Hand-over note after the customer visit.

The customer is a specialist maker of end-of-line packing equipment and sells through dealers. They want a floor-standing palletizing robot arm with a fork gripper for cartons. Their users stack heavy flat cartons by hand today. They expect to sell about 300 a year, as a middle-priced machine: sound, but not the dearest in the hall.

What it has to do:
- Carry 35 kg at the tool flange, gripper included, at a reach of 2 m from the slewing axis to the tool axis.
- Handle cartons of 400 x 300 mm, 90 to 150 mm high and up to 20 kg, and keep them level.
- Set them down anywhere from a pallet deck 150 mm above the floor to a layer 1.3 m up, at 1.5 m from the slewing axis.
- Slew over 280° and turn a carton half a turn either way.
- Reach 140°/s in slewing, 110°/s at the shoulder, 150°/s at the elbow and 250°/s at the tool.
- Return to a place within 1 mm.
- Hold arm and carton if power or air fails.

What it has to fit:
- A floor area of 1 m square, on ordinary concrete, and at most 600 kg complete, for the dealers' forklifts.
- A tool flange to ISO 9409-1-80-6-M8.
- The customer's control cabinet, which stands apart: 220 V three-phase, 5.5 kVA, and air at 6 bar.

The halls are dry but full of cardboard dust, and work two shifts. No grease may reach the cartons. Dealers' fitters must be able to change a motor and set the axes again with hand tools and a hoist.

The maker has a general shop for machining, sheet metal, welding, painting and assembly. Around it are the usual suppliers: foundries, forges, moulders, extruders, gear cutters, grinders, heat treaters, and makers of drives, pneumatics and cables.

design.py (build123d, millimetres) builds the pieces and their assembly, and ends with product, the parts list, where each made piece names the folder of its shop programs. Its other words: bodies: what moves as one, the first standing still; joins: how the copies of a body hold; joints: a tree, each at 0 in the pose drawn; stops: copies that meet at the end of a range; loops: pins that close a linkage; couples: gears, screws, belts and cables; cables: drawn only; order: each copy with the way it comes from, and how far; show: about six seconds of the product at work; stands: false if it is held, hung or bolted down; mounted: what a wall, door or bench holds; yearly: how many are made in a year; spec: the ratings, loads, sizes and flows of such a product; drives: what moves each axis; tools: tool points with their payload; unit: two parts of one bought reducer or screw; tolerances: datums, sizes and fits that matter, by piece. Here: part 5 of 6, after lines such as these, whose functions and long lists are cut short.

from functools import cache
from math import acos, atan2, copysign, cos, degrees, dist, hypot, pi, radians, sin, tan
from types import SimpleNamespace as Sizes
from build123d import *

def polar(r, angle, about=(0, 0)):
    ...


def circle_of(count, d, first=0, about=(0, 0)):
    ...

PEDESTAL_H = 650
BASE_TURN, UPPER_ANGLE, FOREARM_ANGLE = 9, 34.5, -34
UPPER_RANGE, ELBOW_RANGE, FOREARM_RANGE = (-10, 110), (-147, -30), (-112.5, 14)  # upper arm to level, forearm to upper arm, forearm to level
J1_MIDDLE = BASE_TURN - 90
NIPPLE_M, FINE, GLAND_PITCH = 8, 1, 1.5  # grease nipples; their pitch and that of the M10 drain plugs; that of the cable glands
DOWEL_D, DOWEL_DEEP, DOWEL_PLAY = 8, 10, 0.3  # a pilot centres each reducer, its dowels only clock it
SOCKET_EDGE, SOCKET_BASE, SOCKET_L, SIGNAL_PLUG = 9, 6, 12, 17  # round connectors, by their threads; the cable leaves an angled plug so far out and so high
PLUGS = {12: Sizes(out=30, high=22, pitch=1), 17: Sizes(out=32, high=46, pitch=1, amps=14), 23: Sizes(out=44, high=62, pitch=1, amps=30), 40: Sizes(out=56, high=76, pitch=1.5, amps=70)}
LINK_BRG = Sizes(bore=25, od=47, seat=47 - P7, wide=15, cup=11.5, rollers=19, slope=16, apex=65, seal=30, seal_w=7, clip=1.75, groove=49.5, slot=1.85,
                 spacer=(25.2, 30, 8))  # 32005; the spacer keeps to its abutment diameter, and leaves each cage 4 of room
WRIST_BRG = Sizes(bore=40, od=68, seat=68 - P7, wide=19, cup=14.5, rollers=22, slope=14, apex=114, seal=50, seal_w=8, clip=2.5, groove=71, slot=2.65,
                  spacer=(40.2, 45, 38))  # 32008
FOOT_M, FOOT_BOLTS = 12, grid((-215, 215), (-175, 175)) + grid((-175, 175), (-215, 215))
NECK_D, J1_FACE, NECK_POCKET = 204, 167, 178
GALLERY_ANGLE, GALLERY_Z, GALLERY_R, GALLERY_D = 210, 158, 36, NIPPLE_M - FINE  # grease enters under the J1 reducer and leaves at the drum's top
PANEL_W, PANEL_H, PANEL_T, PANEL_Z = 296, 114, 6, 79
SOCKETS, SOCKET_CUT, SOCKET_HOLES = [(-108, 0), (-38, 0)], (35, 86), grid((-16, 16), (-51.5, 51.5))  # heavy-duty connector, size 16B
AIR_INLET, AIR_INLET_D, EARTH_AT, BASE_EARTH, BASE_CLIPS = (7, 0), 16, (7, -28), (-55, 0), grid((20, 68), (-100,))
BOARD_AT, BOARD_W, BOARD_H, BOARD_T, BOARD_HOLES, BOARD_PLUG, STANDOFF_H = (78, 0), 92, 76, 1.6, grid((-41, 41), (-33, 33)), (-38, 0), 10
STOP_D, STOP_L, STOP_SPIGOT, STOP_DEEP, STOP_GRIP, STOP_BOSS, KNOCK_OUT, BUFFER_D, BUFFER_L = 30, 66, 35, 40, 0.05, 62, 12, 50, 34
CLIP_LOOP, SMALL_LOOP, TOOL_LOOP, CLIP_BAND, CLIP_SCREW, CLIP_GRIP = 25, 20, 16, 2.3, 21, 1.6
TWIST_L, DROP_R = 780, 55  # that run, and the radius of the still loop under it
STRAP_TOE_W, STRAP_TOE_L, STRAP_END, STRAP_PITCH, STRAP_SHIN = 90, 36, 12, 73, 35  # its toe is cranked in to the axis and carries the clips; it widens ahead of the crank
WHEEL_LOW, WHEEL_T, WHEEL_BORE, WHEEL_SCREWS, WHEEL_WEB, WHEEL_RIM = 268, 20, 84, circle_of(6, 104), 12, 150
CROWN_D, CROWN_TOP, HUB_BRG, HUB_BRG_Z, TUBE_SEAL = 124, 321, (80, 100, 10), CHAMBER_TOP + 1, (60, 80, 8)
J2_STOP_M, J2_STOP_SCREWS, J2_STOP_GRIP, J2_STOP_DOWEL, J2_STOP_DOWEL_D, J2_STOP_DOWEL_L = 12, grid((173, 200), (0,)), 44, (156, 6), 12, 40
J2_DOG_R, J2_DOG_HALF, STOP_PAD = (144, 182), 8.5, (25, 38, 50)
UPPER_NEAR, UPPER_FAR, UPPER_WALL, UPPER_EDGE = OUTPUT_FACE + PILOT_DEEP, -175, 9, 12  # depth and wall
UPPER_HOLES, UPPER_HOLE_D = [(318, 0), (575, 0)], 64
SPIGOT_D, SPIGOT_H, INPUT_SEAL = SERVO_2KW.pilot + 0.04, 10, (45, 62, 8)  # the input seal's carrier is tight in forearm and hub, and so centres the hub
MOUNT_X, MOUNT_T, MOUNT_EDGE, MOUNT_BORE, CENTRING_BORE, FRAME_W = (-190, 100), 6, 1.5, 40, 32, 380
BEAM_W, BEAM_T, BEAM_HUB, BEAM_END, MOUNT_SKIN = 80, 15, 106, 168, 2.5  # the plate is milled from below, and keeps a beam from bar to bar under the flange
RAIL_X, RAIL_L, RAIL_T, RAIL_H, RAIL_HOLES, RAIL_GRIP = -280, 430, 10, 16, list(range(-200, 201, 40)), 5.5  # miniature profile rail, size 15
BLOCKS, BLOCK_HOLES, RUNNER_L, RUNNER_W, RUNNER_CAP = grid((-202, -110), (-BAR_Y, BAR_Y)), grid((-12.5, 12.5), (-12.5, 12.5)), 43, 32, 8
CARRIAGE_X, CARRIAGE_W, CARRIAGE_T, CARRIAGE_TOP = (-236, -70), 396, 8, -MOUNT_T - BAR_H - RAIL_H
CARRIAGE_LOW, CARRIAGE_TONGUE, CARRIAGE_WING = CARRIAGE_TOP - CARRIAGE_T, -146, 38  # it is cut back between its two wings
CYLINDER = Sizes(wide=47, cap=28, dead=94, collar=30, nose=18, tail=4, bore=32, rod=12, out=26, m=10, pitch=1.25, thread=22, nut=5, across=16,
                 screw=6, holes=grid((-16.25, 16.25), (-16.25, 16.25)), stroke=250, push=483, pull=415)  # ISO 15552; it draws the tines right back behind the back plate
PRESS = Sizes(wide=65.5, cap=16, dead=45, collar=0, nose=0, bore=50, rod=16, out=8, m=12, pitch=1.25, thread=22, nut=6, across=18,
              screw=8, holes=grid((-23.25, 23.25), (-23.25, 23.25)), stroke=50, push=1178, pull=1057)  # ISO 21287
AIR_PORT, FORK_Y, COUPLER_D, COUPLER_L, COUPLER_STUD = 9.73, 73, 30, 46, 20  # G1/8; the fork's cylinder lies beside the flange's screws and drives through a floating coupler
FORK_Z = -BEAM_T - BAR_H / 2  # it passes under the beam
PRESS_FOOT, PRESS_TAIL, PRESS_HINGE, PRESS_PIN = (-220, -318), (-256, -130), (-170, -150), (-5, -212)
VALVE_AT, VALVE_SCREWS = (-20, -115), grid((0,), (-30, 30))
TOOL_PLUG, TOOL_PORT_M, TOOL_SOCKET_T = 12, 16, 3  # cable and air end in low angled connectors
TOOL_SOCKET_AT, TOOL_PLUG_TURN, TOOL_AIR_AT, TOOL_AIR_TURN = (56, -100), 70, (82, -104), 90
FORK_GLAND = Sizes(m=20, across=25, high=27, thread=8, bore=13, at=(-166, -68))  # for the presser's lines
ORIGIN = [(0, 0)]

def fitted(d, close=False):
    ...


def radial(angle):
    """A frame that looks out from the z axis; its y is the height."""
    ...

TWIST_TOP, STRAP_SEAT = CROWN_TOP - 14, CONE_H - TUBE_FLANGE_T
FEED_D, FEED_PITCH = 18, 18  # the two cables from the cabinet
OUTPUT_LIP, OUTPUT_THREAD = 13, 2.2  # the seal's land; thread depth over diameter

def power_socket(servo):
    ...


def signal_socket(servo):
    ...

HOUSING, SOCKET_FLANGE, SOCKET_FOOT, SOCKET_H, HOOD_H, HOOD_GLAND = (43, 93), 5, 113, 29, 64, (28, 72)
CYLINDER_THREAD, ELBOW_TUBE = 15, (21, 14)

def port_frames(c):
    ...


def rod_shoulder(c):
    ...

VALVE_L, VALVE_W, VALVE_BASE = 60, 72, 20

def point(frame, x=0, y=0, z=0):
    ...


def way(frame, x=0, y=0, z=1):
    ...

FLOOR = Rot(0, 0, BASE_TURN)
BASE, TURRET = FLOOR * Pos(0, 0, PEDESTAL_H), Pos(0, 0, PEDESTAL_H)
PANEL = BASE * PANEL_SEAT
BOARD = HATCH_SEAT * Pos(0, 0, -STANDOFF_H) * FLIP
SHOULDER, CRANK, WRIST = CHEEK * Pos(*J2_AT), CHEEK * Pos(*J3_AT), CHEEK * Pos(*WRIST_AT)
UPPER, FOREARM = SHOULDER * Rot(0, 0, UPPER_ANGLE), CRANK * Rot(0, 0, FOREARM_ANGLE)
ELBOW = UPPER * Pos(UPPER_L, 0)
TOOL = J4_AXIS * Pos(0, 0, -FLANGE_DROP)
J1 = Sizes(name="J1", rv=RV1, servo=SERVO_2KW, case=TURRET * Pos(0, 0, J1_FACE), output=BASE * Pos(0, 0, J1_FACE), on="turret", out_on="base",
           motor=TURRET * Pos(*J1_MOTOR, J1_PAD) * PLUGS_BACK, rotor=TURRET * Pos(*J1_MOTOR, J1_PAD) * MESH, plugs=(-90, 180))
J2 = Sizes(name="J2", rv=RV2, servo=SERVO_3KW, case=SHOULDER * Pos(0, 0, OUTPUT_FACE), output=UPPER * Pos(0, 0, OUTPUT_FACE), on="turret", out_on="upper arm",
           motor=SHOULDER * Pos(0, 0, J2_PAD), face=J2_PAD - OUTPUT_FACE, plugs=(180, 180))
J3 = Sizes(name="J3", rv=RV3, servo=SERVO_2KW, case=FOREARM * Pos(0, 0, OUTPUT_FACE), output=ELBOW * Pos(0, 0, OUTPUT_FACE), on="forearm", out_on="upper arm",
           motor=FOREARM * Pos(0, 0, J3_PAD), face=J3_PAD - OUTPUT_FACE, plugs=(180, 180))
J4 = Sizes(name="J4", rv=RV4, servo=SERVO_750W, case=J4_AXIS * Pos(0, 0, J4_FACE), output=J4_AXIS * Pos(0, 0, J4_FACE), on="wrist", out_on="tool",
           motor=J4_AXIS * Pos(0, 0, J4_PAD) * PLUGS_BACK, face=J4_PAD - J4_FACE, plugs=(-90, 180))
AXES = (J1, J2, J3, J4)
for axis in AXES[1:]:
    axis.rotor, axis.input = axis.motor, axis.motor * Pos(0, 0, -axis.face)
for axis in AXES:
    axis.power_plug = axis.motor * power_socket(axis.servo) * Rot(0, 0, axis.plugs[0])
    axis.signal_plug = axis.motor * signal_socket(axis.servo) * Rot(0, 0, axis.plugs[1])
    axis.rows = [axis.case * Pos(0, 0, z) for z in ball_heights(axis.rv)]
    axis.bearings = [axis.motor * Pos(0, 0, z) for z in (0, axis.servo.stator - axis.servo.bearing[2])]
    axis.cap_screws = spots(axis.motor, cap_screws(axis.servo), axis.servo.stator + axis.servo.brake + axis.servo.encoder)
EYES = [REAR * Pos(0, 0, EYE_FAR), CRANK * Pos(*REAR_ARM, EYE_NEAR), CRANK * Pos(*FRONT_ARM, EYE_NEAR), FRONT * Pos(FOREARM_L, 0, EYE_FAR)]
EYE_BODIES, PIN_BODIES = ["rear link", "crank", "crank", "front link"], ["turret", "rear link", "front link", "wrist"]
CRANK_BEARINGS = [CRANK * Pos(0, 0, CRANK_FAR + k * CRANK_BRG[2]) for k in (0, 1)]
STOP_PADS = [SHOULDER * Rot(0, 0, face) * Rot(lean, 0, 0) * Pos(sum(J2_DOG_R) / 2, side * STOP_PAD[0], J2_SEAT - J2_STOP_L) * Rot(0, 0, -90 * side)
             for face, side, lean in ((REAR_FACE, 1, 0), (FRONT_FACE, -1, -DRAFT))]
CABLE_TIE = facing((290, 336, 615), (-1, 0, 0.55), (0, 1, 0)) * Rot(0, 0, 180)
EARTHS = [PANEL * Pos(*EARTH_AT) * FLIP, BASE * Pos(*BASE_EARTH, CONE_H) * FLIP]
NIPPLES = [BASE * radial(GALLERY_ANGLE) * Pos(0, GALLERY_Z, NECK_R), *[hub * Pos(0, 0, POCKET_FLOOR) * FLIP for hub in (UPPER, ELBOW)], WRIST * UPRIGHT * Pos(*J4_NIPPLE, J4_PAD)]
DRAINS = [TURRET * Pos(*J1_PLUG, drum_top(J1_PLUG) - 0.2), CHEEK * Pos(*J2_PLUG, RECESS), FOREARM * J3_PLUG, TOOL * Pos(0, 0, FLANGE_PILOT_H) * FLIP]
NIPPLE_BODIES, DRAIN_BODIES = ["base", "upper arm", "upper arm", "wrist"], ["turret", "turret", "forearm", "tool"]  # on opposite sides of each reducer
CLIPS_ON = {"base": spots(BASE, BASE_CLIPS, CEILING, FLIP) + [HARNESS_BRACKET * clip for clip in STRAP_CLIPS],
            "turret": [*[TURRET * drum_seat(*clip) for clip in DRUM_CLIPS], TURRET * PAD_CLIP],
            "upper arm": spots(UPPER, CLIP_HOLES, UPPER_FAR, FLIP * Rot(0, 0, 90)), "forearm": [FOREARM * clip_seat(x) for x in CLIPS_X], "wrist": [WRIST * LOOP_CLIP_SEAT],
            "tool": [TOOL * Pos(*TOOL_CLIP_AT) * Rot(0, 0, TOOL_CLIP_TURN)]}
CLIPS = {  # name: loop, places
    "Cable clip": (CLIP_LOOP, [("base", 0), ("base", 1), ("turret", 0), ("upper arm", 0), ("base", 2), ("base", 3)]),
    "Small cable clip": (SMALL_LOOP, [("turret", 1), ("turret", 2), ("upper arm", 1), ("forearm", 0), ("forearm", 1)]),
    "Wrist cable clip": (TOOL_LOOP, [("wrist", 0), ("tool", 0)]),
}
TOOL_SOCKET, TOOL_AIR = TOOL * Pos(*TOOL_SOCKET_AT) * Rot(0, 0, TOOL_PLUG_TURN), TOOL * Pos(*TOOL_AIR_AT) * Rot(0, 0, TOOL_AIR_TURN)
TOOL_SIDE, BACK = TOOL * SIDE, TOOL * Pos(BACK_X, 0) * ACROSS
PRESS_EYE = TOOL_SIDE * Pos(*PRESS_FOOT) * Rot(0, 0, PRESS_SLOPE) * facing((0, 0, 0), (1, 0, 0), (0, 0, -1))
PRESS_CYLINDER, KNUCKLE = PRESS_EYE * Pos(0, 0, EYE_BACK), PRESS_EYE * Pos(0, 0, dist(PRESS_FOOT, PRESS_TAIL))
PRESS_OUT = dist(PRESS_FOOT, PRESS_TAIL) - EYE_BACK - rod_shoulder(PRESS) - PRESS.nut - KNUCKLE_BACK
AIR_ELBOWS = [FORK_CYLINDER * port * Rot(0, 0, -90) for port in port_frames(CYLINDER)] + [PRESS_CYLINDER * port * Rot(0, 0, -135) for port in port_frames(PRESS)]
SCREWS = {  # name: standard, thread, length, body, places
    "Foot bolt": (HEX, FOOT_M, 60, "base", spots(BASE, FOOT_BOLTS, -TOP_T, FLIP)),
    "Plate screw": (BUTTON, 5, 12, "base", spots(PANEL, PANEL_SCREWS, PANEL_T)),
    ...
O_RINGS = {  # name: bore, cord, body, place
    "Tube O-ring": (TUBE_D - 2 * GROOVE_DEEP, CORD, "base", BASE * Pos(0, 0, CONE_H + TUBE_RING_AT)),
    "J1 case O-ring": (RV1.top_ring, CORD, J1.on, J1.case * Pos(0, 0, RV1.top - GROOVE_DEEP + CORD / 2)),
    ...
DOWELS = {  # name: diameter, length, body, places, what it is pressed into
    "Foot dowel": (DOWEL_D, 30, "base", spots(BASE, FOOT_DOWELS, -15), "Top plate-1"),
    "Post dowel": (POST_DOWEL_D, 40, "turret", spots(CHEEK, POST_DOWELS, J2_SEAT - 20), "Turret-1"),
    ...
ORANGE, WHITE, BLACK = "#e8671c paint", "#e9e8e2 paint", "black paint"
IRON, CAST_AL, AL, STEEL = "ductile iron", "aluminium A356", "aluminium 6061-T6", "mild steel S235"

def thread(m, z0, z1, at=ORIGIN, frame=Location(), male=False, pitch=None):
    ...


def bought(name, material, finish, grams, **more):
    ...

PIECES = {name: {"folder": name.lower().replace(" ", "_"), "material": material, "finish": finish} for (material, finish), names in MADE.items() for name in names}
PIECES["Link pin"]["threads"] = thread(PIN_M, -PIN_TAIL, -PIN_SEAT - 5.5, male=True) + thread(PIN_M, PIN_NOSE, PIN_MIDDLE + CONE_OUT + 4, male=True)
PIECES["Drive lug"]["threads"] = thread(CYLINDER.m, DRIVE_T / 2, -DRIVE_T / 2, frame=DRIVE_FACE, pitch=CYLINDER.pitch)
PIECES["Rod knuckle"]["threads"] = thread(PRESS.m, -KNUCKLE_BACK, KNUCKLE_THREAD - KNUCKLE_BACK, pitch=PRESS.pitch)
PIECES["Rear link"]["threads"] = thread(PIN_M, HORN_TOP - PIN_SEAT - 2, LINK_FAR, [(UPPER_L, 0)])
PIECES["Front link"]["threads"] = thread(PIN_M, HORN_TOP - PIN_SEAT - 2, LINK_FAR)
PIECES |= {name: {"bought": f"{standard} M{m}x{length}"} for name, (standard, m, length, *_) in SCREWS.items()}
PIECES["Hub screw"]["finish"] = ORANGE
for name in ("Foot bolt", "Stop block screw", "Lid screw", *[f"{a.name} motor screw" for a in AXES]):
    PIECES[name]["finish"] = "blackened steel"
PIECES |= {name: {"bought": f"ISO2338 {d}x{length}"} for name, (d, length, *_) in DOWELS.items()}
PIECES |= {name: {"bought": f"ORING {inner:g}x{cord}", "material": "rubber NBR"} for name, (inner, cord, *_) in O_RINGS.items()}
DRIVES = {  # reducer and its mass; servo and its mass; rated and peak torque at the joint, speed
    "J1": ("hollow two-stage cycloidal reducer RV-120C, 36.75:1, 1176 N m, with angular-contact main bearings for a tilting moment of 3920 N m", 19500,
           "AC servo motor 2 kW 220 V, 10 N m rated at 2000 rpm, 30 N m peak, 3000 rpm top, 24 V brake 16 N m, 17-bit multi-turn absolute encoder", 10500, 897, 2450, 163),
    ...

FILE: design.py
for a in AXES:
    reducer, reducer_g, motor, motor_g = DRIVES[a.name][:4]
    socket_thread = lambda size, frame: thread(size, SOCKET_L, 0, frame=frame, male=True, pitch=PLUGS[size].pitch)
    PIECES |= {
        f"{a.name} reducer case": bought(reducer, "steel", ORANGE if a is J4 else "steel", 0.37 * reducer_g),
        f"{a.name} reducer output": bought(reducer, "steel", "ground steel", 0.56 * reducer_g, threads=thread(a.rv.out_m, 0, OUTPUT_THREAD * a.rv.out_m, a.rv.out_holes)),
        f"{a.name} reducer main bearing": bought(reducer, "bearing steel", "chrome", 0.015 * reducer_g),
        f"{a.name} reducer input": bought(reducer, "hardened steel", "ground steel", 0.04 * reducer_g),
        f"{a.name} motor frame": bought(motor, "aluminium", BLACK, 0.2 * motor_g),
        f"{a.name} motor stator": bought(motor, "electrical steel and copper", "copper", 0.3 * motor_g),
        f"{a.name} motor rotor": bought(motor, "steel and magnets", "steel", 0.22 * motor_g, threads=thread(a.servo.end_m, -a.servo.shaft_l, 2.4 * a.servo.end_m - a.servo.shaft_l)),
        f"{a.name} motor bearing": bought(motor, "bearing steel", "ground steel", 0.025 * motor_g),
        f"{a.name} motor brake": bought(motor, "steel in aluminium", BLACK, 0.2 * motor_g, threads=socket_thread(a.servo.plug, power_socket(a.servo))),
        f"{a.name} motor encoder": bought(motor, "aluminium", BLACK, 0.03 * motor_g, threads=socket_thread(SIGNAL_PLUG, signal_socket(a.servo))),
        f"{a.name} motor cap screw": bought(motor, "zinc steel", "zinc steel", 1.5),
        f"{a.name} power plug": bought(f"angled keyed servo power plug M{a.servo.plug}, {PLUGS[a.servo.plug].amps} A 630 V, with two brake contacts", "zinc", BLACK, a.servo.plug ** 2 / 3.5,
                                       threads=thread(a.servo.plug, 0, SOCKET_L, pitch=PLUGS[a.servo.plug].pitch)),
        f"{a.name} encoder plug": bought("angled keyed encoder plug M17, 12 poles, shielded", "zinc", "nickel", 60, threads=thread(SIGNAL_PLUG, 0, SOCKET_L, pitch=1)),
    }
# The inputs of J2 to J4 are sold with their reducers, but are screwed to the motors' shafts and come out with the motors
PIECES["J1 reducer input"]["threads"] = thread(6, WHEEL_LOW - J1_FACE, WHEEL_LOW - J1_FACE - 14, WHEEL_SCREWS)

THIN_SMALL, THIN_LARGE = "thin section ball bearing 61816, 80 x 100 x 10, 15 kN", "thin section ball bearing 61840-2RS, 200 x 250 x 24, 98 kN, sealed and greased for life"
BALL_BEARING = "deep groove ball bearing 6010, 50 x 80 x 16, 16 kN"
TAPER_SMALL, TAPER_LARGE = "taper roller bearing 32005, 25 x 47 x 15", "taper roller bearing 32008, 40 x 68 x 19"
POWER_CONNECTOR = "heavy-duty modular connector size 16B, keyed, 12 contacts 40 A 690 V, 12 contacts 10 A and earth, bulkhead housing with two latches, and hood"
SIGNAL_CONNECTOR = "heavy-duty connector size 16B, keyed, 40 contacts 10 A 250 V and earth, shielded, bulkhead housing with two latches, and hood"
RAIL = f"miniature profile rail 15 with two long blocks, {RAIL_L} long, 6.4 kN"
seal = lambda d, outer, wide: bought(f"rotary shaft seal {d} x {outer} x {wide}, type A, nbr", "rubber NBR", "black rubber", (outer ** 2 - d ** 2) * wide / 580)
PIECES |= {
    "Floor anchor": bought("wedge anchor stud M16 x 145", "zinc steel", "zinc steel", 72, threads=thread(16, 46, 0, male=True)),
    "Anchor washer": {"bought": "ISO7089 M16"}, "Anchor nut": {"bought": "ISO4032 M16"},
    "Foot washer": {"bought": "ISO7089 M12"}, "Foot nut": {"bought": "ISO4032 M12"},
    "Pin washer": {"bought": "ISO7089 M16"},
    "Post washer": bought("heavy washer DIN 7349 M16, 17 x 40 x 6", "zinc steel", "zinc steel", 48),
    "Pin nut": {"bought": "ISO7040 M16"},
    "Air inlet nut": {"bought": "ISO4035 M16x1"},
    "Jam nut": {"bought": "ISO4035 M10x1.25"}, "Knuckle nut": {"bought": "ISO4035 M12x1.25"},
    "E-clip": {"bought": "DIN6799 8"},
    "Base power socket": bought(POWER_CONNECTOR, "aluminium", "grey paint", 340), "Base power plug": bought(POWER_CONNECTOR, "aluminium", "grey paint", 400),
    "Base signal socket": bought(SIGNAL_CONNECTOR, "aluminium", "grey paint", 260), "Base signal plug": bought(SIGNAL_CONNECTOR, "aluminium", "grey paint", 320),
    "Cable tie": bought("cable tie 4.8 x 160, nylon", "PA6", "white plastic", 1, flexible=True),
    "Air inlet": bought("bulkhead push-in union M16 x 1, 8 mm tube, 10 bar", "brass", "nickel", 32, threads=thread(AIR_INLET_D, 0, -20, male=True, pitch=1)),
    "Earth terminal": bought("ring terminal M5 with a toothed locking eye, 2.5 mm2", "copper", "tin", 0.5),
    "Standoff": bought("brass hexagon spacer M3 x 10, tapped through", "brass", "brass", 1.8, threads=thread(3, 0, 5) + thread(3, STANDOFF_H, 5)),
    "Stop buffer": bought(f"polyurethane sleeve {BUFFER_D} x {STOP_D} x {BUFFER_L}, 90 Shore A", "polyurethane", "#ddd6b8 plastic", 52),
    "Stop pad": bought("polyurethane block {} x {} x {}, 95 Shore A".format(*STOP_PAD), "polyurethane", "#ddd6b8 plastic", 57),
    "Stop dowel": bought(f"hardened dowel pin ISO 8734 {J2_STOP_DOWEL_D} x {J2_STOP_DOWEL_L}", "hardened steel", "ground steel", 35),
    "J2 output washer": bought("heavy washer DIN 7349 M12, 200 HV, 13 x 30 x 6", "steel", "blackened steel", 27),
    "J3 output washer": bought("heavy washer DIN 7349 M10, 200 HV, 10.5 x 25 x 4", "steel", "blackened steel", 12.7),
    "Pinion bearing outer ring": bought(BALL_BEARING, "bearing steel", "ground steel", 125),
    "Pinion bearing inner ring": bought(BALL_BEARING, "bearing steel", "ground steel", 95),
    "Pinion bearing balls": bought(BALL_BEARING, "steel balls in a steel cage", "steel", 40),
    "Centre bearing outer ring": bought(THIN_SMALL, "bearing steel", "ground steel", 70),
    "Centre bearing inner ring": bought(THIN_SMALL, "bearing steel", "ground steel", 62),
    "Centre bearing balls": bought(THIN_SMALL, "steel balls in a brass cage", "brass", 19),
    "Crank bearing outer ring": bought(THIN_LARGE, "bearing steel", "ground steel", 1048),
    "Crank bearing inner ring": bought(THIN_LARGE, "bearing steel", "ground steel", 937),
    "Crank bearing balls": bought(THIN_LARGE, "steel balls in a brass cage", "brass", 302),
    "Crank bearing seal": bought(THIN_LARGE, "rubber NBR", "black rubber", 40),
    "Link bearing cup": bought(TAPER_SMALL, "bearing steel 100Cr6", "ground steel", 36),
    "Link bearing cone": bought(TAPER_SMALL, "bearing steel 100Cr6", "ground steel", 74),
    "Wrist bearing cup": bought(TAPER_LARGE, "bearing steel 100Cr6", "ground steel", 89),
    "Wrist bearing cone": bought(TAPER_LARGE, "bearing steel 100Cr6", "ground steel", 181),
    "Link circlip": bought("bore circlip DIN 472 47 x 1.75, groove 49.5 x 1.85", "spring steel", "blackened spring steel", 6.5, flexible=True),
    "Wrist circlip": bought("bore circlip DIN 472 68 x 2.5, groove 71 x 2.65", "spring steel", "blackened spring steel", 20, flexible=True),
    "Tube seal": seal(*TUBE_SEAL), "J3 input seal": seal(*INPUT_SEAL),
    "Link seal": seal(LINK_BRG.seal, LINK_BRG.od, LINK_BRG.seal_w), "Wrist seal": seal(WRIST_BRG.seal, WRIST_BRG.od, WRIST_BRG.seal_w),
    "Grease nipple": bought("straight cone-head grease nipple M8 x 1", "zinc steel", "zinc steel", 5, threads=thread(NIPPLE_M, -5.5, 0, male=True, pitch=FINE)),
    "Drain plug": bought("taper screw plug DIN906 M10x1, steel, hexagon socket 5", STEEL, "blackened steel", 3.9, threads=thread(10, 0, -8, male=True, pitch=FINE)),
    "Core plug": bought("cup core plug 25 mm, DIN 443", "zinc steel", "zinc steel", 5),
    **{name: bought(f"rubber-lined cable clamp for a {loop} mm bundle, M5 foot", "zinc steel", "zinc steel", 4 + 0.3 * loop) for name, (loop, _) in CLIPS.items()},
    "Grommet": bought(f"rubber grommet for a {UPPER_HOLE_D} mm hole, {UPPER_WALL} mm wall", "rubber", "black rubber", 13),
    "Fork cable gland": bought(f"cable gland M{FORK_GLAND.m} x 1.5, seal with three holes, nylon", "PA6", "light grey plastic", 12.8,
                               threads=thread(FORK_GLAND.m, 0, -FORK_GLAND.thread, male=True, pitch=GLAND_PITCH)),
    "Tool socket": bought("screw-in panel socket for an M12 plug, 12 poles, M16 x 1.5 shank, 30 V, 1.5 A", "brass", "nickel", 18,
                          threads=thread(TOOL_PORT_M, 0, -MOUNT_T - 2, male=True, pitch=GLAND_PITCH) + thread(TOOL_PLUG, TOOL_SOCKET_T + SOCKET_L, TOOL_SOCKET_T, male=True, pitch=1)),
    "Tool plug": bought("circular cable plug M12 A, 12 pins, angled, 30 V, 1.5 A", "zinc", BLACK, 25, threads=thread(TOOL_PLUG, 0, SOCKET_L, pitch=1)),
    "Tool air inlet": bought("bulkhead push-in elbow M16 x 1.5, 8 mm tube, 10 bar", "brass", "nickel", 38, threads=thread(TOOL_PORT_M, 0, -MOUNT_T - 6, male=True, pitch=GLAND_PITCH)),
    "Rod coupler": bought("self-aligning rod coupler M10 x 1.25, floats 2 mm and 4 degrees", "zinc steel", "zinc steel", 180,
                          threads=thread(CYLINDER.m, 0, COUPLER_STUD, pitch=CYLINDER.pitch) + thread(CYLINDER.m, COUPLER_L + COUPLER_STUD, COUPLER_L, male=True, pitch=CYLINDER.pitch)),
    "Dry bush": bought("wrapped composite bush 10 x 12 x 8", "mild steel strip with sintered bronze and PTFE lining", "tin-plated steel", 2.1),
    "Guide rail": bought(RAIL, "bearing steel", "ground steel", 1.06 * RAIL_L),
    "Rail block": bought(RAIL, "bearing steel", "ground steel", 86, threads=thread(3, RAIL_H, RAIL_H - 5, BLOCK_HOLES)),
    "Rail block cap": bought(RAIL, "acetal (POM)", "black plastic", 3),
    "Valve island": bought("valve island with two solenoid valves 5/3, closed middle, two coils each, 24 V DC 2.5 W, non-return valve in its supply, push-in ports",
                           "aluminium", "dark grey paint", 460),  # without current both cylinders stay where they are, and without air the presser keeps its grip
    "Air elbow": bought("push-in elbow G1/8 with flow control, 6 mm tube, 10 bar", "brass", "nickel", 13, threads=thread(AIR_PORT, 0, -6, male=True, pitch=0.907)),
}
for name, kind, c, barrel_g, rod_g in (("Fork", "ISO", CYLINDER, 840, 335), ("Presser", "compact", PRESS, 520, 190)):
    unit = f"{kind} air cylinder {c.bore} x {c.stroke}, magnetic piston with two reed switches, {c.push} N at 6 bar"
    ports = [t for port in port_frames(c) for t in thread(AIR_PORT, 0, -8, frame=port, pitch=0.907)]
    PIECES[f"{name} cylinder"] = bought(unit, "aluminium", "anodised aluminium", barrel_g, threads=thread(c.screw, 0, CYLINDER_THREAD, c.holes) + ports)
    PIECES[f"{name} piston rod"] = bought(unit, "chromed steel C45", "chrome", rod_g, threads=thread(c.m, rod_shoulder(c) + c.thread, rod_shoulder(c), male=True, pitch=c.pitch))


def one(*names):
    return [f"{name}-1" for name in names]


def some(name, *numbers):
    return [f"{name}-{k}" for k in numbers]


def every(name, count):
    return some(name, *range(1, count + 1))

BODIES = {
    "base": one("Base", "Stop post", "Stop buffer"),
    "turret": one("Turret", "J1 ring", "Stop block", "Nipple lid", "Post", "Tube seal", "J2 stop", "Post washer") + every("Stop pad", 2) + some("Pin nut", 4)
    + one("Centre bearing outer ring", "Centre bearing balls", "Pinion bearing outer ring"),
    "centre gear": one("J1 reducer input", "Centre wheel", "Centre bearing inner ring"),
    "J1 rotor": one("Pinion", "Pinion washer", "Pinion bearing inner ring", "Pinion bearing balls"),
    "upper arm": one("Upper arm", "Shoulder cover", "Elbow cover") + every("Grommet", 3) + every("J2 output washer", 12) + every("J3 output washer", 12),
    "forearm": one("Forearm", "Crank hub", "Seal carrier", "J3 input seal") + some("Stop post", 2, 3) + some("Stop buffer", 2, 3)
    + [c for name in ("Crank bearing inner ring", "Wrist bearing cup", "Wrist circlip", "Wrist seal", "Core plug") for c in every(name, 2)],
    "crank": one("Bell crank", "Bearing retainer") + every("Crank bearing outer ring", 2) + every("Crank bearing balls", 2) + every("Crank bearing seal", 4),
    "rear link": one("Rear link"),
    "front link": one("Front link") + some("Link seal", 5),
    "wrist": one("Wrist housing", "Wrist shaft", "Wrist bush", "Wrist spacer", "Link shaft", "Link bush") + every("Wrist bearing cone", 2),
    **{f"{a.name} rotor": one(f"{a.name} reducer input") for a in AXES[1:]},
    "tool": one("Tool flange", "Mounting plate", "Centring plug", "Near side bar", "Far side bar", "End bar", "Cylinder bar", "Rear deck", "Front deck", "Fork cylinder", "Valve island",
                "Back plate", "Tool socket", "Tool plug", "Tool air inlet") + [c for name in ("Guide rail", "Air elbow", "Plate hanger") for c in every(name, 2)],
    "fork": one("Carriage plate", "Drive lug", "Heel bar", "Tine comb", "Fork cable gland", "Fork piston rod", "Rod coupler") + every("Rail block", 4) + every("Rail block cap", 4)
    + [c for name in ("Upright", "Bracket cheek", "Hinge pin", "E-clip", "Jam nut") for c in every(name, 2)],
    "presser": every("Presser lever", 2) + one("Knuckle pin") + some("Hinge pin", 3) + some("E-clip", 3, 4) + some("Dry bush", 5, 6),
    "pad": one("Presser plate", "Presser pad") + every("Pad lug", 2) + some("Dry bush", 7, 8),
    "presser barrel": one("Presser cylinder", "Cylinder eye") + some("Air elbow", 3, 4) + some("Dry bush", 1, 2),
    "presser rod": one("Presser piston rod", "Rod knuckle", "Knuckle nut") + some("Dry bush", 3, 4),
}
for a in AXES:
    BODIES[a.on] += one(*[f"{a.name} {part}" for part in ("reducer case", "motor frame", "motor stator", "motor brake", "motor encoder", "power plug", "encoder plug")])
    BODIES[a.on] += every(f"{a.name} reducer main bearing", 2) + every(f"{a.name} motor bearing", 2) + every(f"{a.name} motor cap screw", 4)
    BODIES[a.out_on] += one(f"{a.name} reducer output")
    BODIES[f"{a.name} rotor"] += one(f"{a.name} motor rotor")
for k, (eye_body, pin_body, nipple_body, drain_body) in enumerate(zip(EYE_BODIES, PIN_BODIES, NIPPLE_BODIES, DRAIN_BODIES), 1):
    BODIES[eye_body] += some("Link bearing cup", 2 * k - 1, 2 * k) + some("Link circlip", 2 * k - 1, 2 * k) + some("Link seal", k) + some("Pivot cap", k) * (k < 4)
    BODIES[pin_body] += some("Link bearing cone", 2 * k - 1, 2 * k) + some("Link spacer", k) + (some("Link pin", k) + some("Pin washer", k) + some("Pin nut", k)) * (k < 4)
    BODIES[nipple_body] += some("Grease nipple", k)
    BODIES[drain_body] += some("Drain plug", k)
for name, (_, places) in CLIPS.items():
    for k, (body, _) in enumerate(places, 1):
        BODIES[body] += some(name, k)
for name, row in SCREWS.items():
    BODIES[row[3]] += every(name, len(row[4]))
for name, row in DOWELS.items():
    BODIES[row[2]] += every(name, len(row[3]))
for name, row in O_RINGS.items():
    BODIES[row[2]] += one(name)

EYE_PIECES = one("Rear link", "Bell crank", "Bell crank", "Front link", "Front link")
JOINS = [
    *[["Column-1", plate, "weld"] for plate in one("Floor plate", "Top plate")],  # MIG fillets
    *[[gusset, other, "weld"] for gusset in every("Gusset", 4) for other in one("Column", "Floor plate")],
    *[[copy, row[4], "press"] for name, row in DOWELS.items() for copy in every(name, len(row[3]))],
    *[[f"Link seal-{k}", piece, "press"] for k, piece in enumerate(EYE_PIECES, 1)],
    *[[f"Pivot cap-{k}", piece, "press"] for k, piece in enumerate(EYE_PIECES[:3], 1)],
    *[[f"Link bearing cup-{k}", EYE_PIECES[(k - 1) // 2], "press"] for k in range(1, 9)],
    *[[copy, "Forearm-1", "press"] for copy in every("Wrist seal", 2) + every("Wrist bearing cup", 2) + one("Seal carrier")],
    ["J3 input seal-1", "Seal carrier-1", "press"], ["Seal carrier-1", "Crank hub-1", "press"],
    ["Tube seal-1", "Turret-1", "press"],
    *[[copy, "Crank hub-1", "press"] for copy in every("Crank bearing inner ring", 2)],
    *[[f"Crank bearing seal-{k}", f"Crank bearing outer ring-{(k + 1) // 2}", "press"] for k in range(1, 5)],
    *[[copy, "Forearm-1", "press"] for copy in every("Core plug", 2)],
    ["Centre bearing inner ring-1", "J1 reducer input-1", "press"], ["Pinion bearing inner ring-1", "Pinion-1", "press"],  # their outer rings float in the turret
    *[[f"Dry bush-{k}", piece, "press"] for k, piece in enumerate(2 * one("Cylinder eye") + 2 * one("Rod knuckle") + every("Presser lever", 2) + every("Pad lug", 2), 1)],
    ["Stop post-1", "Base-1", "press"], ["Stop post-2", "Forearm-1", "press"], ["Stop post-3", "Forearm-1", "press"],
    *[[f"Stop buffer-{k}", f"Stop post-{k}", "glue"] for k in (1, 2, 3)],
    ["Stop pad-1", "J2 stop-1", "glue"], ["Stop pad-2", "Turret-1", "glue"],
    ["Presser pad-1", "Presser plate-1", "glue"],
]

ABOVE, BELOW, NEAR, FAR, AHEAD, BEHIND = [0, 0, 1], [0, 0, -1], [0, -1, 0], [0, 1, 0], [1, 0, 0], [-1, 0, 0]


def hinge(name, on, moves, frame, **more):
    return {"name": name, "type": "hinge", "on": on, "moves": moves, "at": point(frame), "axis": way(frame), **more}


def pin_loop(first, second, frame):
    return {"between": [first, second], "at": point(frame), "axis": way(frame)}


# Buffers that bear the drives' peak torques stand just beyond both ends of J1, J2 and J3, and of the forearm's way in the levelling linkage.
# The controller couples J2 and J3, so that the forearm stays within that way and the gripper off the floor;
JOINTS = [
    hinge("J1", "base", "turret", J1.case, range=[J1_MIDDLE - 160, J1_MIDDLE + 160]),
    hinge("J2", "turret", "upper arm", J2.case, range=[end - UPPER_ANGLE for end in UPPER_RANGE], after={"J3": -30}),
    hinge("J3", "upper arm", "forearm", J3.case, range=[end - FOREARM_ANGLE + UPPER_ANGLE for end in ELBOW_RANGE]),
    hinge("crank pivot", "forearm", "crank", CRANK_BEARINGS[1]),
    hinge("rear link pivot", "turret", "rear link", EYES[0]),
    hinge("front link pivot", "crank", "front link", EYES[2]),
    hinge("wrist pivot", "forearm", "wrist", WRIST),
    hinge("J4", "wrist", "tool", J4.case, range=[-360, 360]),
    hinge("centre gear", "turret", "centre gear", TURRET * Pos(0, 0, WHEEL_LOW)),
    *[hinge(f"{a.name} rotor", a.on, f"{a.name} rotor", a.motor) for a in AXES],
    {"name": "fork", "type": "slide", "on": "tool", "moves": "fork", "at": point(TOOL, BLOCKS[0][0], 0, CARRIAGE_TOP), "axis": AHEAD, "range": [-CYLINDER.stroke, 0]},
    hinge("presser hinge", "fork", "presser", TOOL_SIDE * Pos(*PRESS_HINGE)),
    hinge("presser swing", "fork", "presser barrel", TOOL_SIDE * Pos(*PRESS_FOOT)),
    hinge("pad swivel", "presser", "pad", TOOL_SIDE * Pos(*PRESS_PIN), range=[-36.8, 175.6], holds_by="load"),  # it hangs level until a carton tilts it; it meets the levers at both ends
    {"name": "presser", "type": "slide", "on": "presser barrel", "moves": "presser rod", "at": point(PRESS_CYLINDER), "axis": way(PRESS_CYLINDER),
     "range": [round(-PRESS_OUT, 2), round(PRESS.stroke - PRESS_OUT, 2)]},
]


def put(copies, side=None, travel=150):
    return {"put": copies, "from": side, "travel": travel} if side else {"put": copies}


def drive(name, *numbers):
    """The step that puts screws in, along their own axes."""
    length, places = SCREWS[name][2], SCREWS[name][4]
    numbers = numbers or range(1, len(places) + 1)
    return put(some(name, *numbers), way(places[numbers[0] - 1]), length + 5)


def reducer_unit(a):
    return one(*[f"{a.name} reducer {part}" for part in ("case", "output", "input")]) + every(f"{a.name} reducer main bearing", 2)


def sealed_reducer(a, *more):
    return {"group": f"{a.name} reducer", "steps": [put(reducer_unit(a)), put(one(f"{a.name} case O-ring"), way(a.case), 220), put(one(f"{a.name} output O-ring"), way(a.case, z=-1), 20), *more]}


def sealed_motor(a, *more):
    parts = one(*[f"{a.name} motor {part}" for part in ("frame", "stator", "rotor", "brake", "encoder")]) + every(f"{a.name} motor bearing", 2) + every(f"{a.name} motor cap screw", 4)
    return {"group": f"{a.name} motor", "steps": [put(parts), put(one(f"{a.name} motor O-ring"), way(a.motor, z=-1), 80), *more]}


def motor_steps(a):
    return [put([f"@{a.name} motor"], way(a.motor), 330), drive(f"{a.name} motor screw")] + ([] if a is J1 else [drive(f"{a.name} input screw, thread lock")])


def plug_steps(a):
    return [put(one(f"{a.name} power plug"), way(a.power_plug), 20), put(one(f"{a.name} encoder plug"), way(a.signal_plug), 20)]


def bearing_steps(kind, k, side):
    return put([f"{kind} bearing cup-{k}", f"{kind} bearing cone-{k}"], side, 60)


def eye_steps(k):
    return [put(some("Link circlip", 2 * k - 1), FAR, 60), put(some("Link circlip", 2 * k), NEAR, 60), bearing_steps("Link", 2 * k - 1, FAR), put(some("Link seal", k), FAR, 30),
            put(some("Link spacer", k), NEAR, 60), bearing_steps("Link", 2 * k, NEAR)]


def nut_steps(k):
    return [put(some(name, k), NEAR, 40) for name in ("Pin washer", "Pin nut", "Pivot cap")]


def nipple_step(k):
    return put(some("Grease nipple", k), way(NIPPLES[k - 1]), 15)


def drain_step(k):
    return put(some("Drain plug", k), way(DRAINS[k - 1]), 15)


def stop_steps(k, side):
    return [put(some("Stop post", k), side), put(some("Stop buffer", k), side, 40)]


def pad_step(k):
    return put(some("Stop pad", k), way(STOP_PADS[k - 1], 1, 0, 0), 20)


def clip_steps(body):
    steps = []
    for name, (_, places) in CLIPS.items():
        for k, (on, place) in enumerate(places, 1):
            steps += [put(some(name, k), way(CLIPS_ON[on][place]), 30), drive(f"{on.capitalize()} clip screw", place + 1)] * (on == body)
    return steps


def bush_steps(k):
    return [put(some("Dry bush", k), NEAR, 15), put(some("Dry bush", k + 1), FAR, 15)]


def thin_bearing(name, k):
    return [f"{name} bearing {part}-{k}" for part in ("outer ring", "inner ring", "balls")]


OUT_OF_PANEL, INTO_PANEL = way(PANEL), way(PANEL, z=-1)
ORDER = [
    {"group": "pedestal", "steps": [put(one("Floor plate")), put(one("Column"), ABOVE), put(every("Gusset", 4), ABOVE, 620), put(one("Top plate"), ABOVE), put(every("Foot dowel", 2), ABOVE, 30)]},
    sealed_reducer(J1, put(one("Centre wheel"), ABOVE, 60), drive("Wheel screw, thread lock"), put(thin_bearing("Centre", 1), ABOVE, 30)),
    {"group": "pinion", "steps": [put(one("Pinion")), put(thin_bearing("Pinion", 1), ABOVE, 90)]},
    sealed_motor(J1, put(["@pinion"], BELOW, 70), put(one("Pinion washer"), BELOW, 70), drive("Pinion screw, thread lock")),
    {"group": "turret", "steps": [
        put(one("Turret")), put(one("Tube seal", "J1 case dowel"), BELOW), put(["@J1 reducer"], BELOW), put(one("J1 ring"), BELOW), drive("J1 case screw"), put(one("Stop block"), AHEAD),
        drive("Stop block screw"), drain_step(1), drain_step(2), put(every("Post dowel", 2) + one("Stop dowel", "J2 case dowel"), FAR, 30), pad_step(2), *clip_steps("turret")]},
    {"group": "J2 stop", "steps": [put(one("J2 stop")), pad_step(1)]},
    {"group": "tube", "steps": [put(one("Cable tube")), put(one("Tube O-ring"), ABOVE, 190)]},
    {"group": "base", "steps": [put(one("Base")), *stop_steps(1, ABOVE), nipple_step(1), put(one("J1 output dowel"), ABOVE, 30), put(["@turret"], ABOVE), drive("J1 output screw"),
                                put(["@tube"], BELOW, 340), put(one("Harness bracket"), BELOW), {"put": every("Tube screw", 4), "path": [[0, 0, -200], point(FLOOR, 0, -300)]},
                                put(some("Earth terminal", 2), BELOW), drive("Earth screw", 2), *clip_steps("base")]},
    {"group": "connector plate", "steps": [
        put(one("Connector plate")), put(one("Base power socket", "Base signal socket"), OUT_OF_PANEL, 30), drive("Socket screw"), put(one("Air inlet"), OUT_OF_PANEL, 30), put(one("Air inlet nut"), INTO_PANEL, 30),
        put(one("Earth terminal"), INTO_PANEL, 30), drive("Earth screw", 1)]},
    {"group": "battery hatch", "steps": [put(one("Battery hatch")), put(every("Standoff", 4), INTO_PANEL, 30), drive("Standoff screw"), put(one("Battery board"), INTO_PANEL, 30), drive("Board screw")]},
    sealed_reducer(J2), sealed_motor(J2), sealed_reducer(J3), sealed_motor(J3), sealed_reducer(J4), sealed_motor(J4),
    {"group": "crank hub", "steps": [put(one("Crank hub")), *[put(thin_bearing("Crank", k) + some("Crank bearing seal", 2 * k - 1, 2 * k), FAR, 70) for k in (2, 1)]]},
    {"group": "crank", "steps": [put(one("Bell crank")), put(["@crank hub"], FAR, 90), put(one("Bearing retainer"), FAR, 30), drive("Retainer screw"), *eye_steps(2), *eye_steps(3)]},
    {"group": "forearm", "steps": [
        put(one("Forearm")), put(some("Core plug", 1), FAR, 15), put(some("Core plug", 2), NEAR, 15), *stop_steps(2, FAR), put(one("J3 case dowel"), FAR, 50), put(one("Hub dowel"), NEAR, 30),
        put(some("Wrist circlip", 1), FAR, 60), put(some("Wrist circlip", 2), NEAR, 60), bearing_steps("Wrist", 1, FAR), put(some("Wrist seal", 1), FAR, 30), put(one("Wrist spacer"), NEAR, 80),
        bearing_steps("Wrist", 2, NEAR), put(some("Wrist seal", 2), NEAR, 30), put(one("Seal carrier"), NEAR, 30), put(one("J3 input seal"), NEAR, 30), drain_step(3),
        put(["@J3 reducer"], FAR, 200), drive("J3 case screw"), *stop_steps(3, NEAR), put(["@crank"], NEAR), drive("Hub screw"), *motor_steps(J3), *clip_steps("forearm")]},
    {"group": "upper arm", "steps": [put(one("Upper arm")), put(one("J2 output dowel", "J3 output dowel"), NEAR, 30), nipple_step(2), nipple_step(3),
                                     put(some("Grommet", 1, 2), FAR, 15), put(some("Grommet", 3), NEAR, 15)]},
    {"group": "rear link", "steps": [put(one("Rear link")), *eye_steps(1), put(some("Link pin", 1), FAR, 90), *nut_steps(1), put(some("Link pin", 2), NEAR, 60)]},
    {"group": "front link", "steps": [put(one("Front link")), *eye_steps(4), put(some("Link seal", 5), NEAR, 30), put(some("Link pin", 3), NEAR, 60)]},
    {"group": "wrist", "steps": [put(one("Wrist housing")), nipple_step(4), *clip_steps("wrist"), put(["@J4 reducer"], BELOW), drive("J4 case screw"), *motor_steps(J4),
                                 put(one("Tool flange"), BELOW, 30), put(one("Output dowel"), BELOW, 50), drive("J4 output screw"), drain_step(4), *plug_steps(J4)]},
    {"group": "presser cylinder", "steps": [put(one("Presser cylinder", "Presser piston rod")), put(one("Cylinder eye"), way(PRESS_EYE, z=-1), 30), drive("Eye screw"),
                                            put(one("Knuckle nut"), way(PRESS_EYE), 40), put(one("Rod knuckle"), way(PRESS_EYE), 40), put(some("Air elbow", 3, 4), way(AIR_ELBOWS[2]), 15),
                                            *bush_steps(1), *bush_steps(3)]},
    *[{"group": f"lever {k}", "steps": [put(some("Presser lever", k)), put(some("Dry bush", k + 4), NEAR, 15)]} for k in (1, 2)],
    *[{"group": f"lug {k}", "steps": [put(some("Pad lug", k)), put(some("Dry bush", k + 6), NEAR, 15)]} for k in (1, 2)],
    {"group": "pad", "steps": [put(one("Presser plate")), put(["@lug 1", "@lug 2"], ABOVE), drive("Presser screw"), put(one("Presser pad"), BELOW, 30)]},
    {"group": "fork", "steps": [
        put(one("Carriage plate")), put(one("Drive lug"), ABOVE), drive("Drive lug screw"), put(one("Fork cable gland"), BELOW, 15), put(every("Bracket cheek", 2), BELOW), drive("Bracket screw"),
        put(["@presser cylinder"], BEHIND), put(some("Hinge pin", 1), NEAR, 95), put(["@lever 1", "@lever 2"], AHEAD), put(some("Hinge pin", 2), NEAR, 95), put(one("Knuckle pin"), NEAR, 80),
        put(["@pad"], BELOW), put(some("Hinge pin", 3), NEAR, 95), put(every("E-clip", 4), BEHIND, 15),
        put(every("Upright", 2), BELOW), drive("Upright screw"), put(one("Heel bar"), BELOW), put(one("Tine comb"), BELOW), drive("Heel screw"), drive("Comb screw"), drive("Toe screw, thread lock")]},
    {"group": "fork cylinder", "steps": [put(one("Fork cylinder", "Fork piston rod")), put(one("Jam nut"), BEHIND, 40), put(one("Rod coupler"), BEHIND, 40), put(some("Jam nut", 2), BEHIND, 40),
                                         put(every("Air elbow", 2), NEAR, 15), put(one("Cylinder bar"), AHEAD, 30), drive("Cylinder screw")]},
    {"group": "mounting plate", "steps": [put(one("Mounting plate")), put(one("Centring plug", "Tool dowel"), ABOVE, 30), put(one("Valve island"), BELOW), drive("Valve screw"),
                                          put(one("Tool socket", "Tool air inlet"), ABOVE, 15), put(every("Plate hanger", 2), BELOW, 30), drive("Hanger screw")]},
    {"group": "gripper", "steps": [  # it is built and tried on the bench, and goes on the flange whole
        put(["@mounting plate"]), put(one("Near side bar", "Far side bar"), BELOW), drive("Frame screw"), put(one("End bar"), BEHIND), drive("End bar screw"),
        put(every("Guide rail", 2), BELOW, 40), drive("Rail screw"), put(every("Rail block", 4) + every("Rail block cap", 4), AHEAD, 500),
        {"put": ["@fork"], "path": [[-60, 0, 0], [0, 0, -400]]}, drive("Block screw"), put(["@fork cylinder"], AHEAD, 480), drive("Cylinder bar screw"),
        put(one("Back plate"), AHEAD, 450), drive("Back plate screw, thread lock"), put(one("Rear deck", "Front deck"), ABOVE, 30), drive("Deck screw")]},

    put(every("Floor anchor", 8)), put(["@pedestal"], ABOVE), put(every("Anchor washer", 8), ABOVE, 50), put(every("Anchor nut", 8), ABOVE, 50),
    put(["@base"], ABOVE, PEDESTAL_H), *[{"put": some("Foot bolt", k), "path": [[0, 0, -70], point(FLOOR, x, y)]} for k, (x, y) in enumerate(FOOT_BOLTS, 1)],
    put(every("Foot washer", 8), ABOVE, 40), put(every("Foot nut", 8), ABOVE, 40),
    *motor_steps(J1), put(["@J2 reducer"], FAR, 200), drive("J2 case screw"), *motor_steps(J2),
    put(["@upper arm"], FAR), put(every("J2 output washer", 12), FAR, 90), drive("J2 output screw"), put(["@J2 stop"], FAR), drive("J2 stop screw"),
    put(["@forearm"], NEAR), put(every("J3 output washer", 12), FAR, 90), drive("J3 output screw"), put(one("Shoulder cover", "Elbow cover"), FAR, 30), drive("Cover screw"), *clip_steps("upper arm"),
    put(["@rear link"], FAR, 350), *nut_steps(2), put(one("Post"), FAR, 200), drive("Post screw"), put(one("Post washer"), FAR, 40), put(some("Pin nut", 4), FAR, 40),
    put(["@front link"], FAR, 350), *nut_steps(3),
    put(["@wrist"], AHEAD, 400), put(one("Wrist shaft", "Link shaft"), FAR, 170), drive("Shaft head screw"), put(one("Wrist bush", "Link bush"), NEAR, 60),
    drive("Wrist bush screw, thread lock"), drive("Link bush screw, thread lock"),
    put(["@connector plate"], OUT_OF_PANEL, 80), drive("Plate screw"), put(["@battery hatch"], OUT_OF_PANEL, 60), drive("Hatch screw"),
    put(one("Base power plug", "Base signal plug"), OUT_OF_PANEL, 30), {"put": one("Cable tie"), "in_place": "tied"}, *plug_steps(J1), *plug_steps(J2), *plug_steps(J3),
    put(one("Nipple lid"), way(radial(GALLERY_ANGLE)), 30), drive("Lid screw"), put(["@gripper"], BELOW), {"put": every("Tool screw", 6), "path": [[0, 0, -90], [400, 0, 0]]},
    put(one("Tool plug"), ABOVE, 15), *clip_steps("tool"),
]

# Supply rails, all from the cabinet (5.5 kVA), which stands apart; its stop button and fence switch cut the drives, the brakes' 24 V and the valves' 24 V on two channels:
#   three phases, 220 V, from four drives, each with its breaker and overload guard, on the power connector's twelve 40 A contacts:
#     J1 and J3 9 A (27 A peak, 1.5 mm2, plugs 30 A), J2 13 A (39 A peak, 2.5 mm2, plug 70 A), J4 4 A (12 A peak, 0.75 mm2, plug 14 A)
#   earth, by the power connector's frame: to the connector plate, to the base, and in each power cable to its motor
#   24 V, 3 A, from the brake relays, on eight of the power connector's 10 A contacts: one pair in each power cable
#   5 V, 0.6 A, from the drives' feedback inputs, on 20 of the signal connector's 40 contacts: two pairs and a shield to each encoder
#   3.6 V, 0.2 mA, from the battery board: spliced to the four encoder cables at the signal connector
#   24 V, 0.5 A, from the controller's I/O, on ten more contacts and the tool plug: to four reed switches and, through the stop circuit, to four valve coils
#   air, 6 bar, from the cabinet's lockable exhaust valve: by the two inlets to the valve island's non-return valve, and from the island to both ends of each cylinder
# The nine cables through J1 are robot cables with polyurethane jackets, rated for a twist of 360 degrees a metre each way, and the air tube is of polyurethane.
# Between the bracket's clips and the turret's they lie loose, with 5 of slack and no ties, and are greased in the cable tube
def via(body, frame, at, heading):
    return [body, Vector(point(frame, *at)), Vector(way(frame, *heading)).normalized()]


def strand(*legs, across=AHEAD):
    """One cable of a bundle that does not twist. Each leg is a route and the cable's offset from it."""
    across, points = Vector(across), []
    for route, offset in legs:
        for body, at, heading in route:
            across = (across - heading * across.dot(heading)).normalized()
            points.append([body, at + across * offset[0] + heading.cross(across) * offset[1], heading])
    return points


def cable(d, finish, *route):
    return {"d": d, "finish": finish, "through": [[body, [round(v, 2) for v in at], [round(v, 4) for v in heading]] for body, at, heading in route]}


def to_plug(a, power):
    plug = PLUGS[a.servo.plug if power else SIGNAL_PLUG]
    return via(a.on, a.power_plug if power else a.signal_plug, (plug.out, 0, plug.high), (-1, 0, 0))


def to_elbow(body, k):
    return via(body, AIR_ELBOWS[k], (ELBOW_TUBE[0] - 3, 0, ELBOW_TUBE[1]), (-1, 0, 0))


def from_socket(k, x, y):
    return via("base", PANEL, (SOCKETS[k][0] + x, y, PANEL_T - 16), (0, 0, -1))


def through_j1(x, y):
    return via("turret", TURRET, (x, y, TWIST_TOP), ABOVE)


def in_clip(body, k, heading, x=0, z=0):
    loop = next(loop for loop, places in CLIPS.values() if (body, k) in places)
    return via(body, CLIPS_ON[body][k], (x - CLIP_SCREW, 0, z + loop / 2 + CLIP_BAND), (0, heading, 0))


def drop_loop(k, heading):
    """The turn at the foot of the column, and up through one of the harness bracket's clips."""
    clip = in_clip("base", k, heading)
    below = Pos(clip[1]) * FLOOR * Pos(0, 0, -STRAP_END)
    return [via("base", below, (0, -2 * DROP_R, 0), BELOW), via("base", below, (0, -DROP_R, -DROP_R), FAR), via("base", below, (0, 0, 0), ABOVE), clip]


on_base = lambda *points: [via("base", BASE, *p) for p in points]
on_turret = lambda *points: [via("turret", TURRET, *p) for p in points]
on_upper = lambda *points: [via("upper arm", UPPER, *p) for p in points]
on_wrist = lambda *points: [via("wrist", WRIST, *p) for p in points]
on_tool = lambda *points, body="tool": [via(body, TOOL, *p) for p in points]
# In the base both bundles lie in a bow round the harness bracket and a turn, which let the connector plate come 100 out.
ARM_BOW = on_base(((0, 125, 52), (-1, -1, -0.25)), ((-110, 5, 24), NEAR), ((-10, -104, 20), (0.4, -1, 0)), ((-1, -150, 64), ABOVE))
SHOULDER_BOW = [*on_base(((95, 115, 42), (0.5, -1, 0)), ((160, 10, 70), NEAR), ((56, -98, 14), (-0.4, -1, 0)), ((47, -151, 62), ABOVE)), in_clip("base", 1, -1)]
# From the base's clips they hang down into the column, where one passes behind the other.
ARM_DROP = [in_clip("base", 0, -1), *on_base(((-1, -50, 62), BELOW), ((0, -68, -170), (0.05, -0.1, -1))), *drop_loop(2, 1)]
SHOULDER_DROP = [*on_base(((47, -50, 62), BELOW), ((0, -110, -170), (-0.2, -0.05, -1))), *drop_loop(3, -1)]
ARM_TRUNK = [through_j1(2, 9), *on_turret(((13, 58, 360), (0.22, 1, 0))), in_clip("turret", 0, 1),
             *on_turret(((62, 232, 372), (0.5, 0.35, 0.8))),
             *on_upper(((0, -10, -245), (1, 0.5, 0.1))), in_clip("upper arm", 0, -1), *on_upper(((262, 12, -205), (1, -0.2, 0.05)), ((UPPER_HOLES[0][0], 0, -171), (0.6, 0, 0.8)), ((410, 0, -125), (1, 0, 0)))]
ELBOW_TRUNK = on_upper(((UPPER_HOLES[1][0], 0, -80), (0.4, 0, 0.9)), ((556, -8, 30), (-0.55, -0.1, 1)), ((506, -24, 160), (0, -0.1, 1)))
WRIST_TRUNK = [*on_upper(((UPPER_HOLES[1][0] - 4, 0, -171), (0.7, 0, -0.7))), in_clip("upper arm", 1, -1), via("upper arm", ELBOW, (-10, 0, -245), (1, 0.1, 0)),
               via("forearm", FOREARM, (45, 182, -150), (0.25, 0.15, 1)), via("forearm", FOREARM, (100, 156, -54), (0.8, -0.8, 0.7)), in_clip("forearm", 0, 1), in_clip("forearm", 1, 1)]
LANES, WRIST_LANES = circle_of(5, 16, 90) + ORIGIN, circle_of(4, 11.4, 45)
BASE_LANES = circle_of(5, 16, 90 + J1_MIDDLE) + ORIGIN
shoulder_cable = lambda lane: strand((SHOULDER_BOW + SHOULDER_DROP, circle_of(4, 13.5, 45)[lane]))
elbow_cable = lambda lane: strand((ARM_BOW + ARM_DROP, BASE_LANES[lane]), (ARM_TRUNK + ELBOW_TRUNK, LANES[lane]))
wrist_cable = lambda lane: strand((ARM_BOW + ARM_DROP, BASE_LANES[lane]), (ARM_TRUNK, LANES[lane]), (WRIST_TRUNK, WRIST_LANES[lane % 4]))
POWER, SIGNAL, AIR, CLEAR_TUBE = "black rubber", "grey plastic", "#2f6fd0 plastic", "white plastic"
VALVE_FRONT, VALVE_BACK, VALVE_PORTS = VALVE_AT[0] + VALVE_L / 2, VALVE_AT[0] - VALVE_L / 2, -BEAM_T - VALVE_BASE / 2


def spare_loop(k):
    """From a base plug, through a spare turn behind the pedestal, to the floor."""
    y, r = 330 + 20 * k, 10 * k
    down = [((25 + r, y + 5, 450), BELOW), ((205, y + 12, 235 + 2 * r), AHEAD), ((368 - 2 * r, y, 450), ABOVE)]
    away = [((70 - r, y + 50, 440), BELOW), ((330, y + 180, 9), (1, 0.2, 0)), ((640, y + 200, 9), AHEAD)]
    return cable(FEED_D, POWER, via("base", PANEL, (SOCKETS[k][0], -HOOD_GLAND[1], PANEL_T + SOCKET_H + HOOD_H / 2), (0, -1, 0)), *[via("base", Location(), *p) for p in down],
                 via("base", CABLE_TIE, ((0.5 - k) * FEED_PITCH, 0, 0), ABOVE), *[via("base", Location(), *p) for p in away])


def neck_loop(k):
    """A loop that stands free behind the wrist, between its clip and the gripper's. One way J4 winds it round the flange; the other way it turns back at both clips and passes outside the plugs."""
    turn = [((*polar(r + 11 * k, a), z + 5 * k), (*polar(1, a - 90 + flare), fall)) for r, a, z, flare, fall in ((176, 132, 48, 36, -0.1), (236, 90, 42, 2, 0), (184, 48, 34, -36, -0.1))]
    return [via("wrist", TOOL, (-130 - 2 * k, -86 + 6 * k, 46 + 6 * k), (1, 0.6, -0.1)), in_clip("wrist", 0, 1, 8 * k - 4), *on_tool(*turn), in_clip("tool", 0, 1, 4 - 8 * k)]


def presser_line(d, finish, off, lane, *end):
    """A rolling loop inside the frame from the valve island to the fork, and from its gland round the back of the bracket."""
    start, (x, y) = VALVE_AT[1] - 18 - off, FORK_GLAND.at
    gland_ = [((x + lane[0], y + lane[1], z), BELOW) for z in (CARRIAGE_TOP, CARRIAGE_LOW - FORK_GLAND.high)]
    return cable(d, finish, *on_tool(((VALVE_BACK, start, VALVE_PORTS), BEHIND), ((-285, start, VALVE_PORTS), BEHIND), ((-320 - off, -100, -28), FAR)),
                 *on_tool(((-285, y + off, -32), AHEAD), ((x - 34, y + off, -36), AHEAD), *gland_, ((x - 50, y + off, -152), (-1, 0, -0.3)), body="fork"), *end)


on_presser = lambda *points: [via("presser barrel", PRESS_CYLINDER, *p) for p in points]
CABLES = [
    spare_loop(0), spare_loop(1),
    cable(10, POWER, from_socket(0, 8, -20), *shoulder_cable(0), through_j1(-16, -3),
          *on_turret(((-22, 42, 356), (0, 1, 0.1)), ((-64, 96, 334), (-1, 0.2, -0.4))), in_clip("turret", 1, 1, 3.5), *on_turret(((-172, -30, 356), (-0.45, -0.7, 0.65))), to_plug(J1, True)),
    cable(7, SIGNAL, from_socket(1, 8, -22), *shoulder_cable(1), through_j1(-12, -13),
          *on_turret(((-20, 30, 370), (-0.2, 1, 0.1)), ((-62, 82, 338), (-1, 0.1, -0.6))), in_clip("turret", 1, 1, -5.2), *on_turret(((-158, 8, 372), (-0.4, -0.3, 1)), ((-168, -10, 520), (0.1, -0.3, 1))), to_plug(J1, False)),
    cable(11, POWER, from_socket(0, -7, -20), *shoulder_cable(3), through_j1(10, -12),
          *on_turret(((24, -38, 364), (0.3, -0.8, 0.8))), in_clip("turret", 2, -1, 3.6),
          *on_turret(((28, -190, 380), (-0.1, -1, -0.3)), ((10, -246, 334), (0.1, -0.6, -1)), ((58, -266, 306), (1, 0, 0.1))), to_plug(J2, True)),
    cable(7, SIGNAL, from_socket(1, -6, -22), *shoulder_cable(2), through_j1(-2, -16),
          *on_turret(((16, -30, 368), (0.5, -0.7, 0.8))), in_clip("turret", 2, -1, -6.2),
          *on_turret(((36, -190, 388), (0.1, -1, -0.3)), ((50, -260, 348), (0.4, -0.7, -0.7)), ((112, -296, 336), (1, -0.2, 0.7))), to_plug(J2, False)),
    cable(8, POWER, from_socket(0, -7, 0), *elbow_cable(0), to_plug(J3, True)),
    cable(7, SIGNAL, from_socket(1, -6, -4), *elbow_cable(1), to_plug(J3, False)),
    cable(7, POWER, from_socket(0, 8, 0), *wrist_cable(2), *on_wrist(((10, 78, 8), (1, -0.6, 0.4)), ((54, 6, 10), (0.2, -1, 0.4)), ((114, -26, 10), (1, 0.2, -0.3))), to_plug(J4, True)),
    cable(6, POWER, from_socket(1, 8, -4), *wrist_cable(3), *on_wrist(((10, 72, -8), (1, -0.2, -0.2)), ((62, 14, -18), (0.7, -1, -0.1)), ((106, -2, -36), (1, 0.1, -0.7)),
                                                                       ((142, 96, -62), (0.1, 1, 0.5))), to_plug(J4, False)),

    cable(8, POWER, from_socket(1, 0, 12), *wrist_cable(5), *on_wrist(((-22, 108, 72), (1, -0.7, 0.8)), ((46, -20, 104), (0.05, -1, 0))),
          *neck_loop(0), via("tool", TOOL_SOCKET, (PLUGS[TOOL_PLUG].out, 0, TOOL_SOCKET_T + PLUGS[TOOL_PLUG].high), BEHIND)),
    cable(8, AIR, via("base", PANEL, (*AIR_INLET, PANEL_T - 16), (0, 0, -1)), *wrist_cable(4), *on_wrist(((-18, 118, 66), (1, -0.6, 0.7)), ((37, -20, 96), (0.05, -1, 0))),
          *neck_loop(1), via("tool", TOOL_AIR, (ELBOW_TUBE[0] - 3, 0, ELBOW_TUBE[1]), BEHIND)),
    cable(6, POWER, *on_tool(((*TOOL_SOCKET_AT, -MOUNT_T - 2), BELOW), ((VALVE_FRONT, VALVE_AT[1] + 28, VALVE_PORTS - 5), (-1, 0.1, 0)))),
    cable(8, AIR, *on_tool(((*TOOL_AIR_AT, -MOUNT_T - 6), BELOW), ((60, -132, -44), (-1, -0.7, 0)), ((VALVE_FRONT, VALVE_AT[1] - 28, VALVE_PORTS - 2), (-1, 0, 0.3)))),
    cable(6, AIR, *on_tool(((VALVE_FRONT - 10, VALVE_AT[1] + 19, -52), FAR), ((60, -52, -52), (1, 0.3, 0))), to_elbow("tool", 0)),
    cable(6, AIR, *on_tool(((VALVE_BACK + 10, VALVE_AT[1] + 19, -52), FAR), ((-85, -42, -48), (-1, 0.3, 0)), ((-160, 8, -42), FAR)), to_elbow("tool", 1)),
    cable(3, POWER, *on_tool(((VALVE_BACK, VALVE_AT[1] + 30, VALVE_PORTS), BEHIND), ((-78, -62, VALVE_PORTS), FAR), ((-78, FORK_Y - CYLINDER.wide / 2 + 1.5, FORK_Z + 11), FAR))),
    presser_line(6, CLEAR_TUBE, -1, (0, -3), *on_presser(((-58, 36, 85), (0.1, 0.25, -1))), to_elbow("presser barrel", 2)),
    presser_line(6, CLEAR_TUBE, 7, (0, 3), to_elbow("presser barrel", 3)),
    presser_line(3, SIGNAL, -7, (4, 0), *on_presser(((-62, 24, 90), (0.3, 0.1, -1)), ((-PRESS.wide / 2 + 1.5, 22, 55), (1, 0, -0.5)))),
    cable(4, "red plastic", via("base", BOARD, (*BOARD_PLUG, BOARD_T + 8), ABOVE),  # its loop lets the hatch come right out
          *[via("base", PANEL, *p) for p in (((82, 4, -85), BELOW), ((50, 6, -120), BEHIND), ((0, 9, -70), (-0.7, 0, 1)), ((SOCKETS[1][0] - 10, 22, PANEL_T - 16), ABOVE))]),
    cable(4, "#7ab51d plastic", via("base", EARTHS[0], (0, 5, 1), (0, 0.2, 1)), via("base", PANEL, (-40, -34, -45), (-1, 0, 0)), via("base", PANEL, (SOCKETS[0][0], -29, PANEL_T - 16), ABOVE)),
    cable(4, "#7ab51d plastic", via("base", EARTHS[0], (5, 0, 1), (0.2, 0, 1)), *on_base(((-48, 90, 70), (-0.15, -1, 0.2))), via("base", EARTHS[1], (0, -5, 1), (0, 0.2, -1))),
]


def fit(d, at, size, **more):
    return {"at": list(at), "d": d, "size": size, **more}


def milled(d, at, **more):
    return fit(fitted(d), at, "JS8", **more)


def bolt_circle(d, holes, z):
    return [{"at": [round(x, 3), round(y, 3), z], "d": d, "position": 0.3} for x, y in holes]


def drawing(*features, **more):
    return {"general": "ISO 2768-mK", "features": list(features), **more}


def dowel_holes(z, *holes):
    return [fit(DOWEL_D, (round(x, 3), round(y, 3), z), "H7", position=0.1) for x, y in holes]
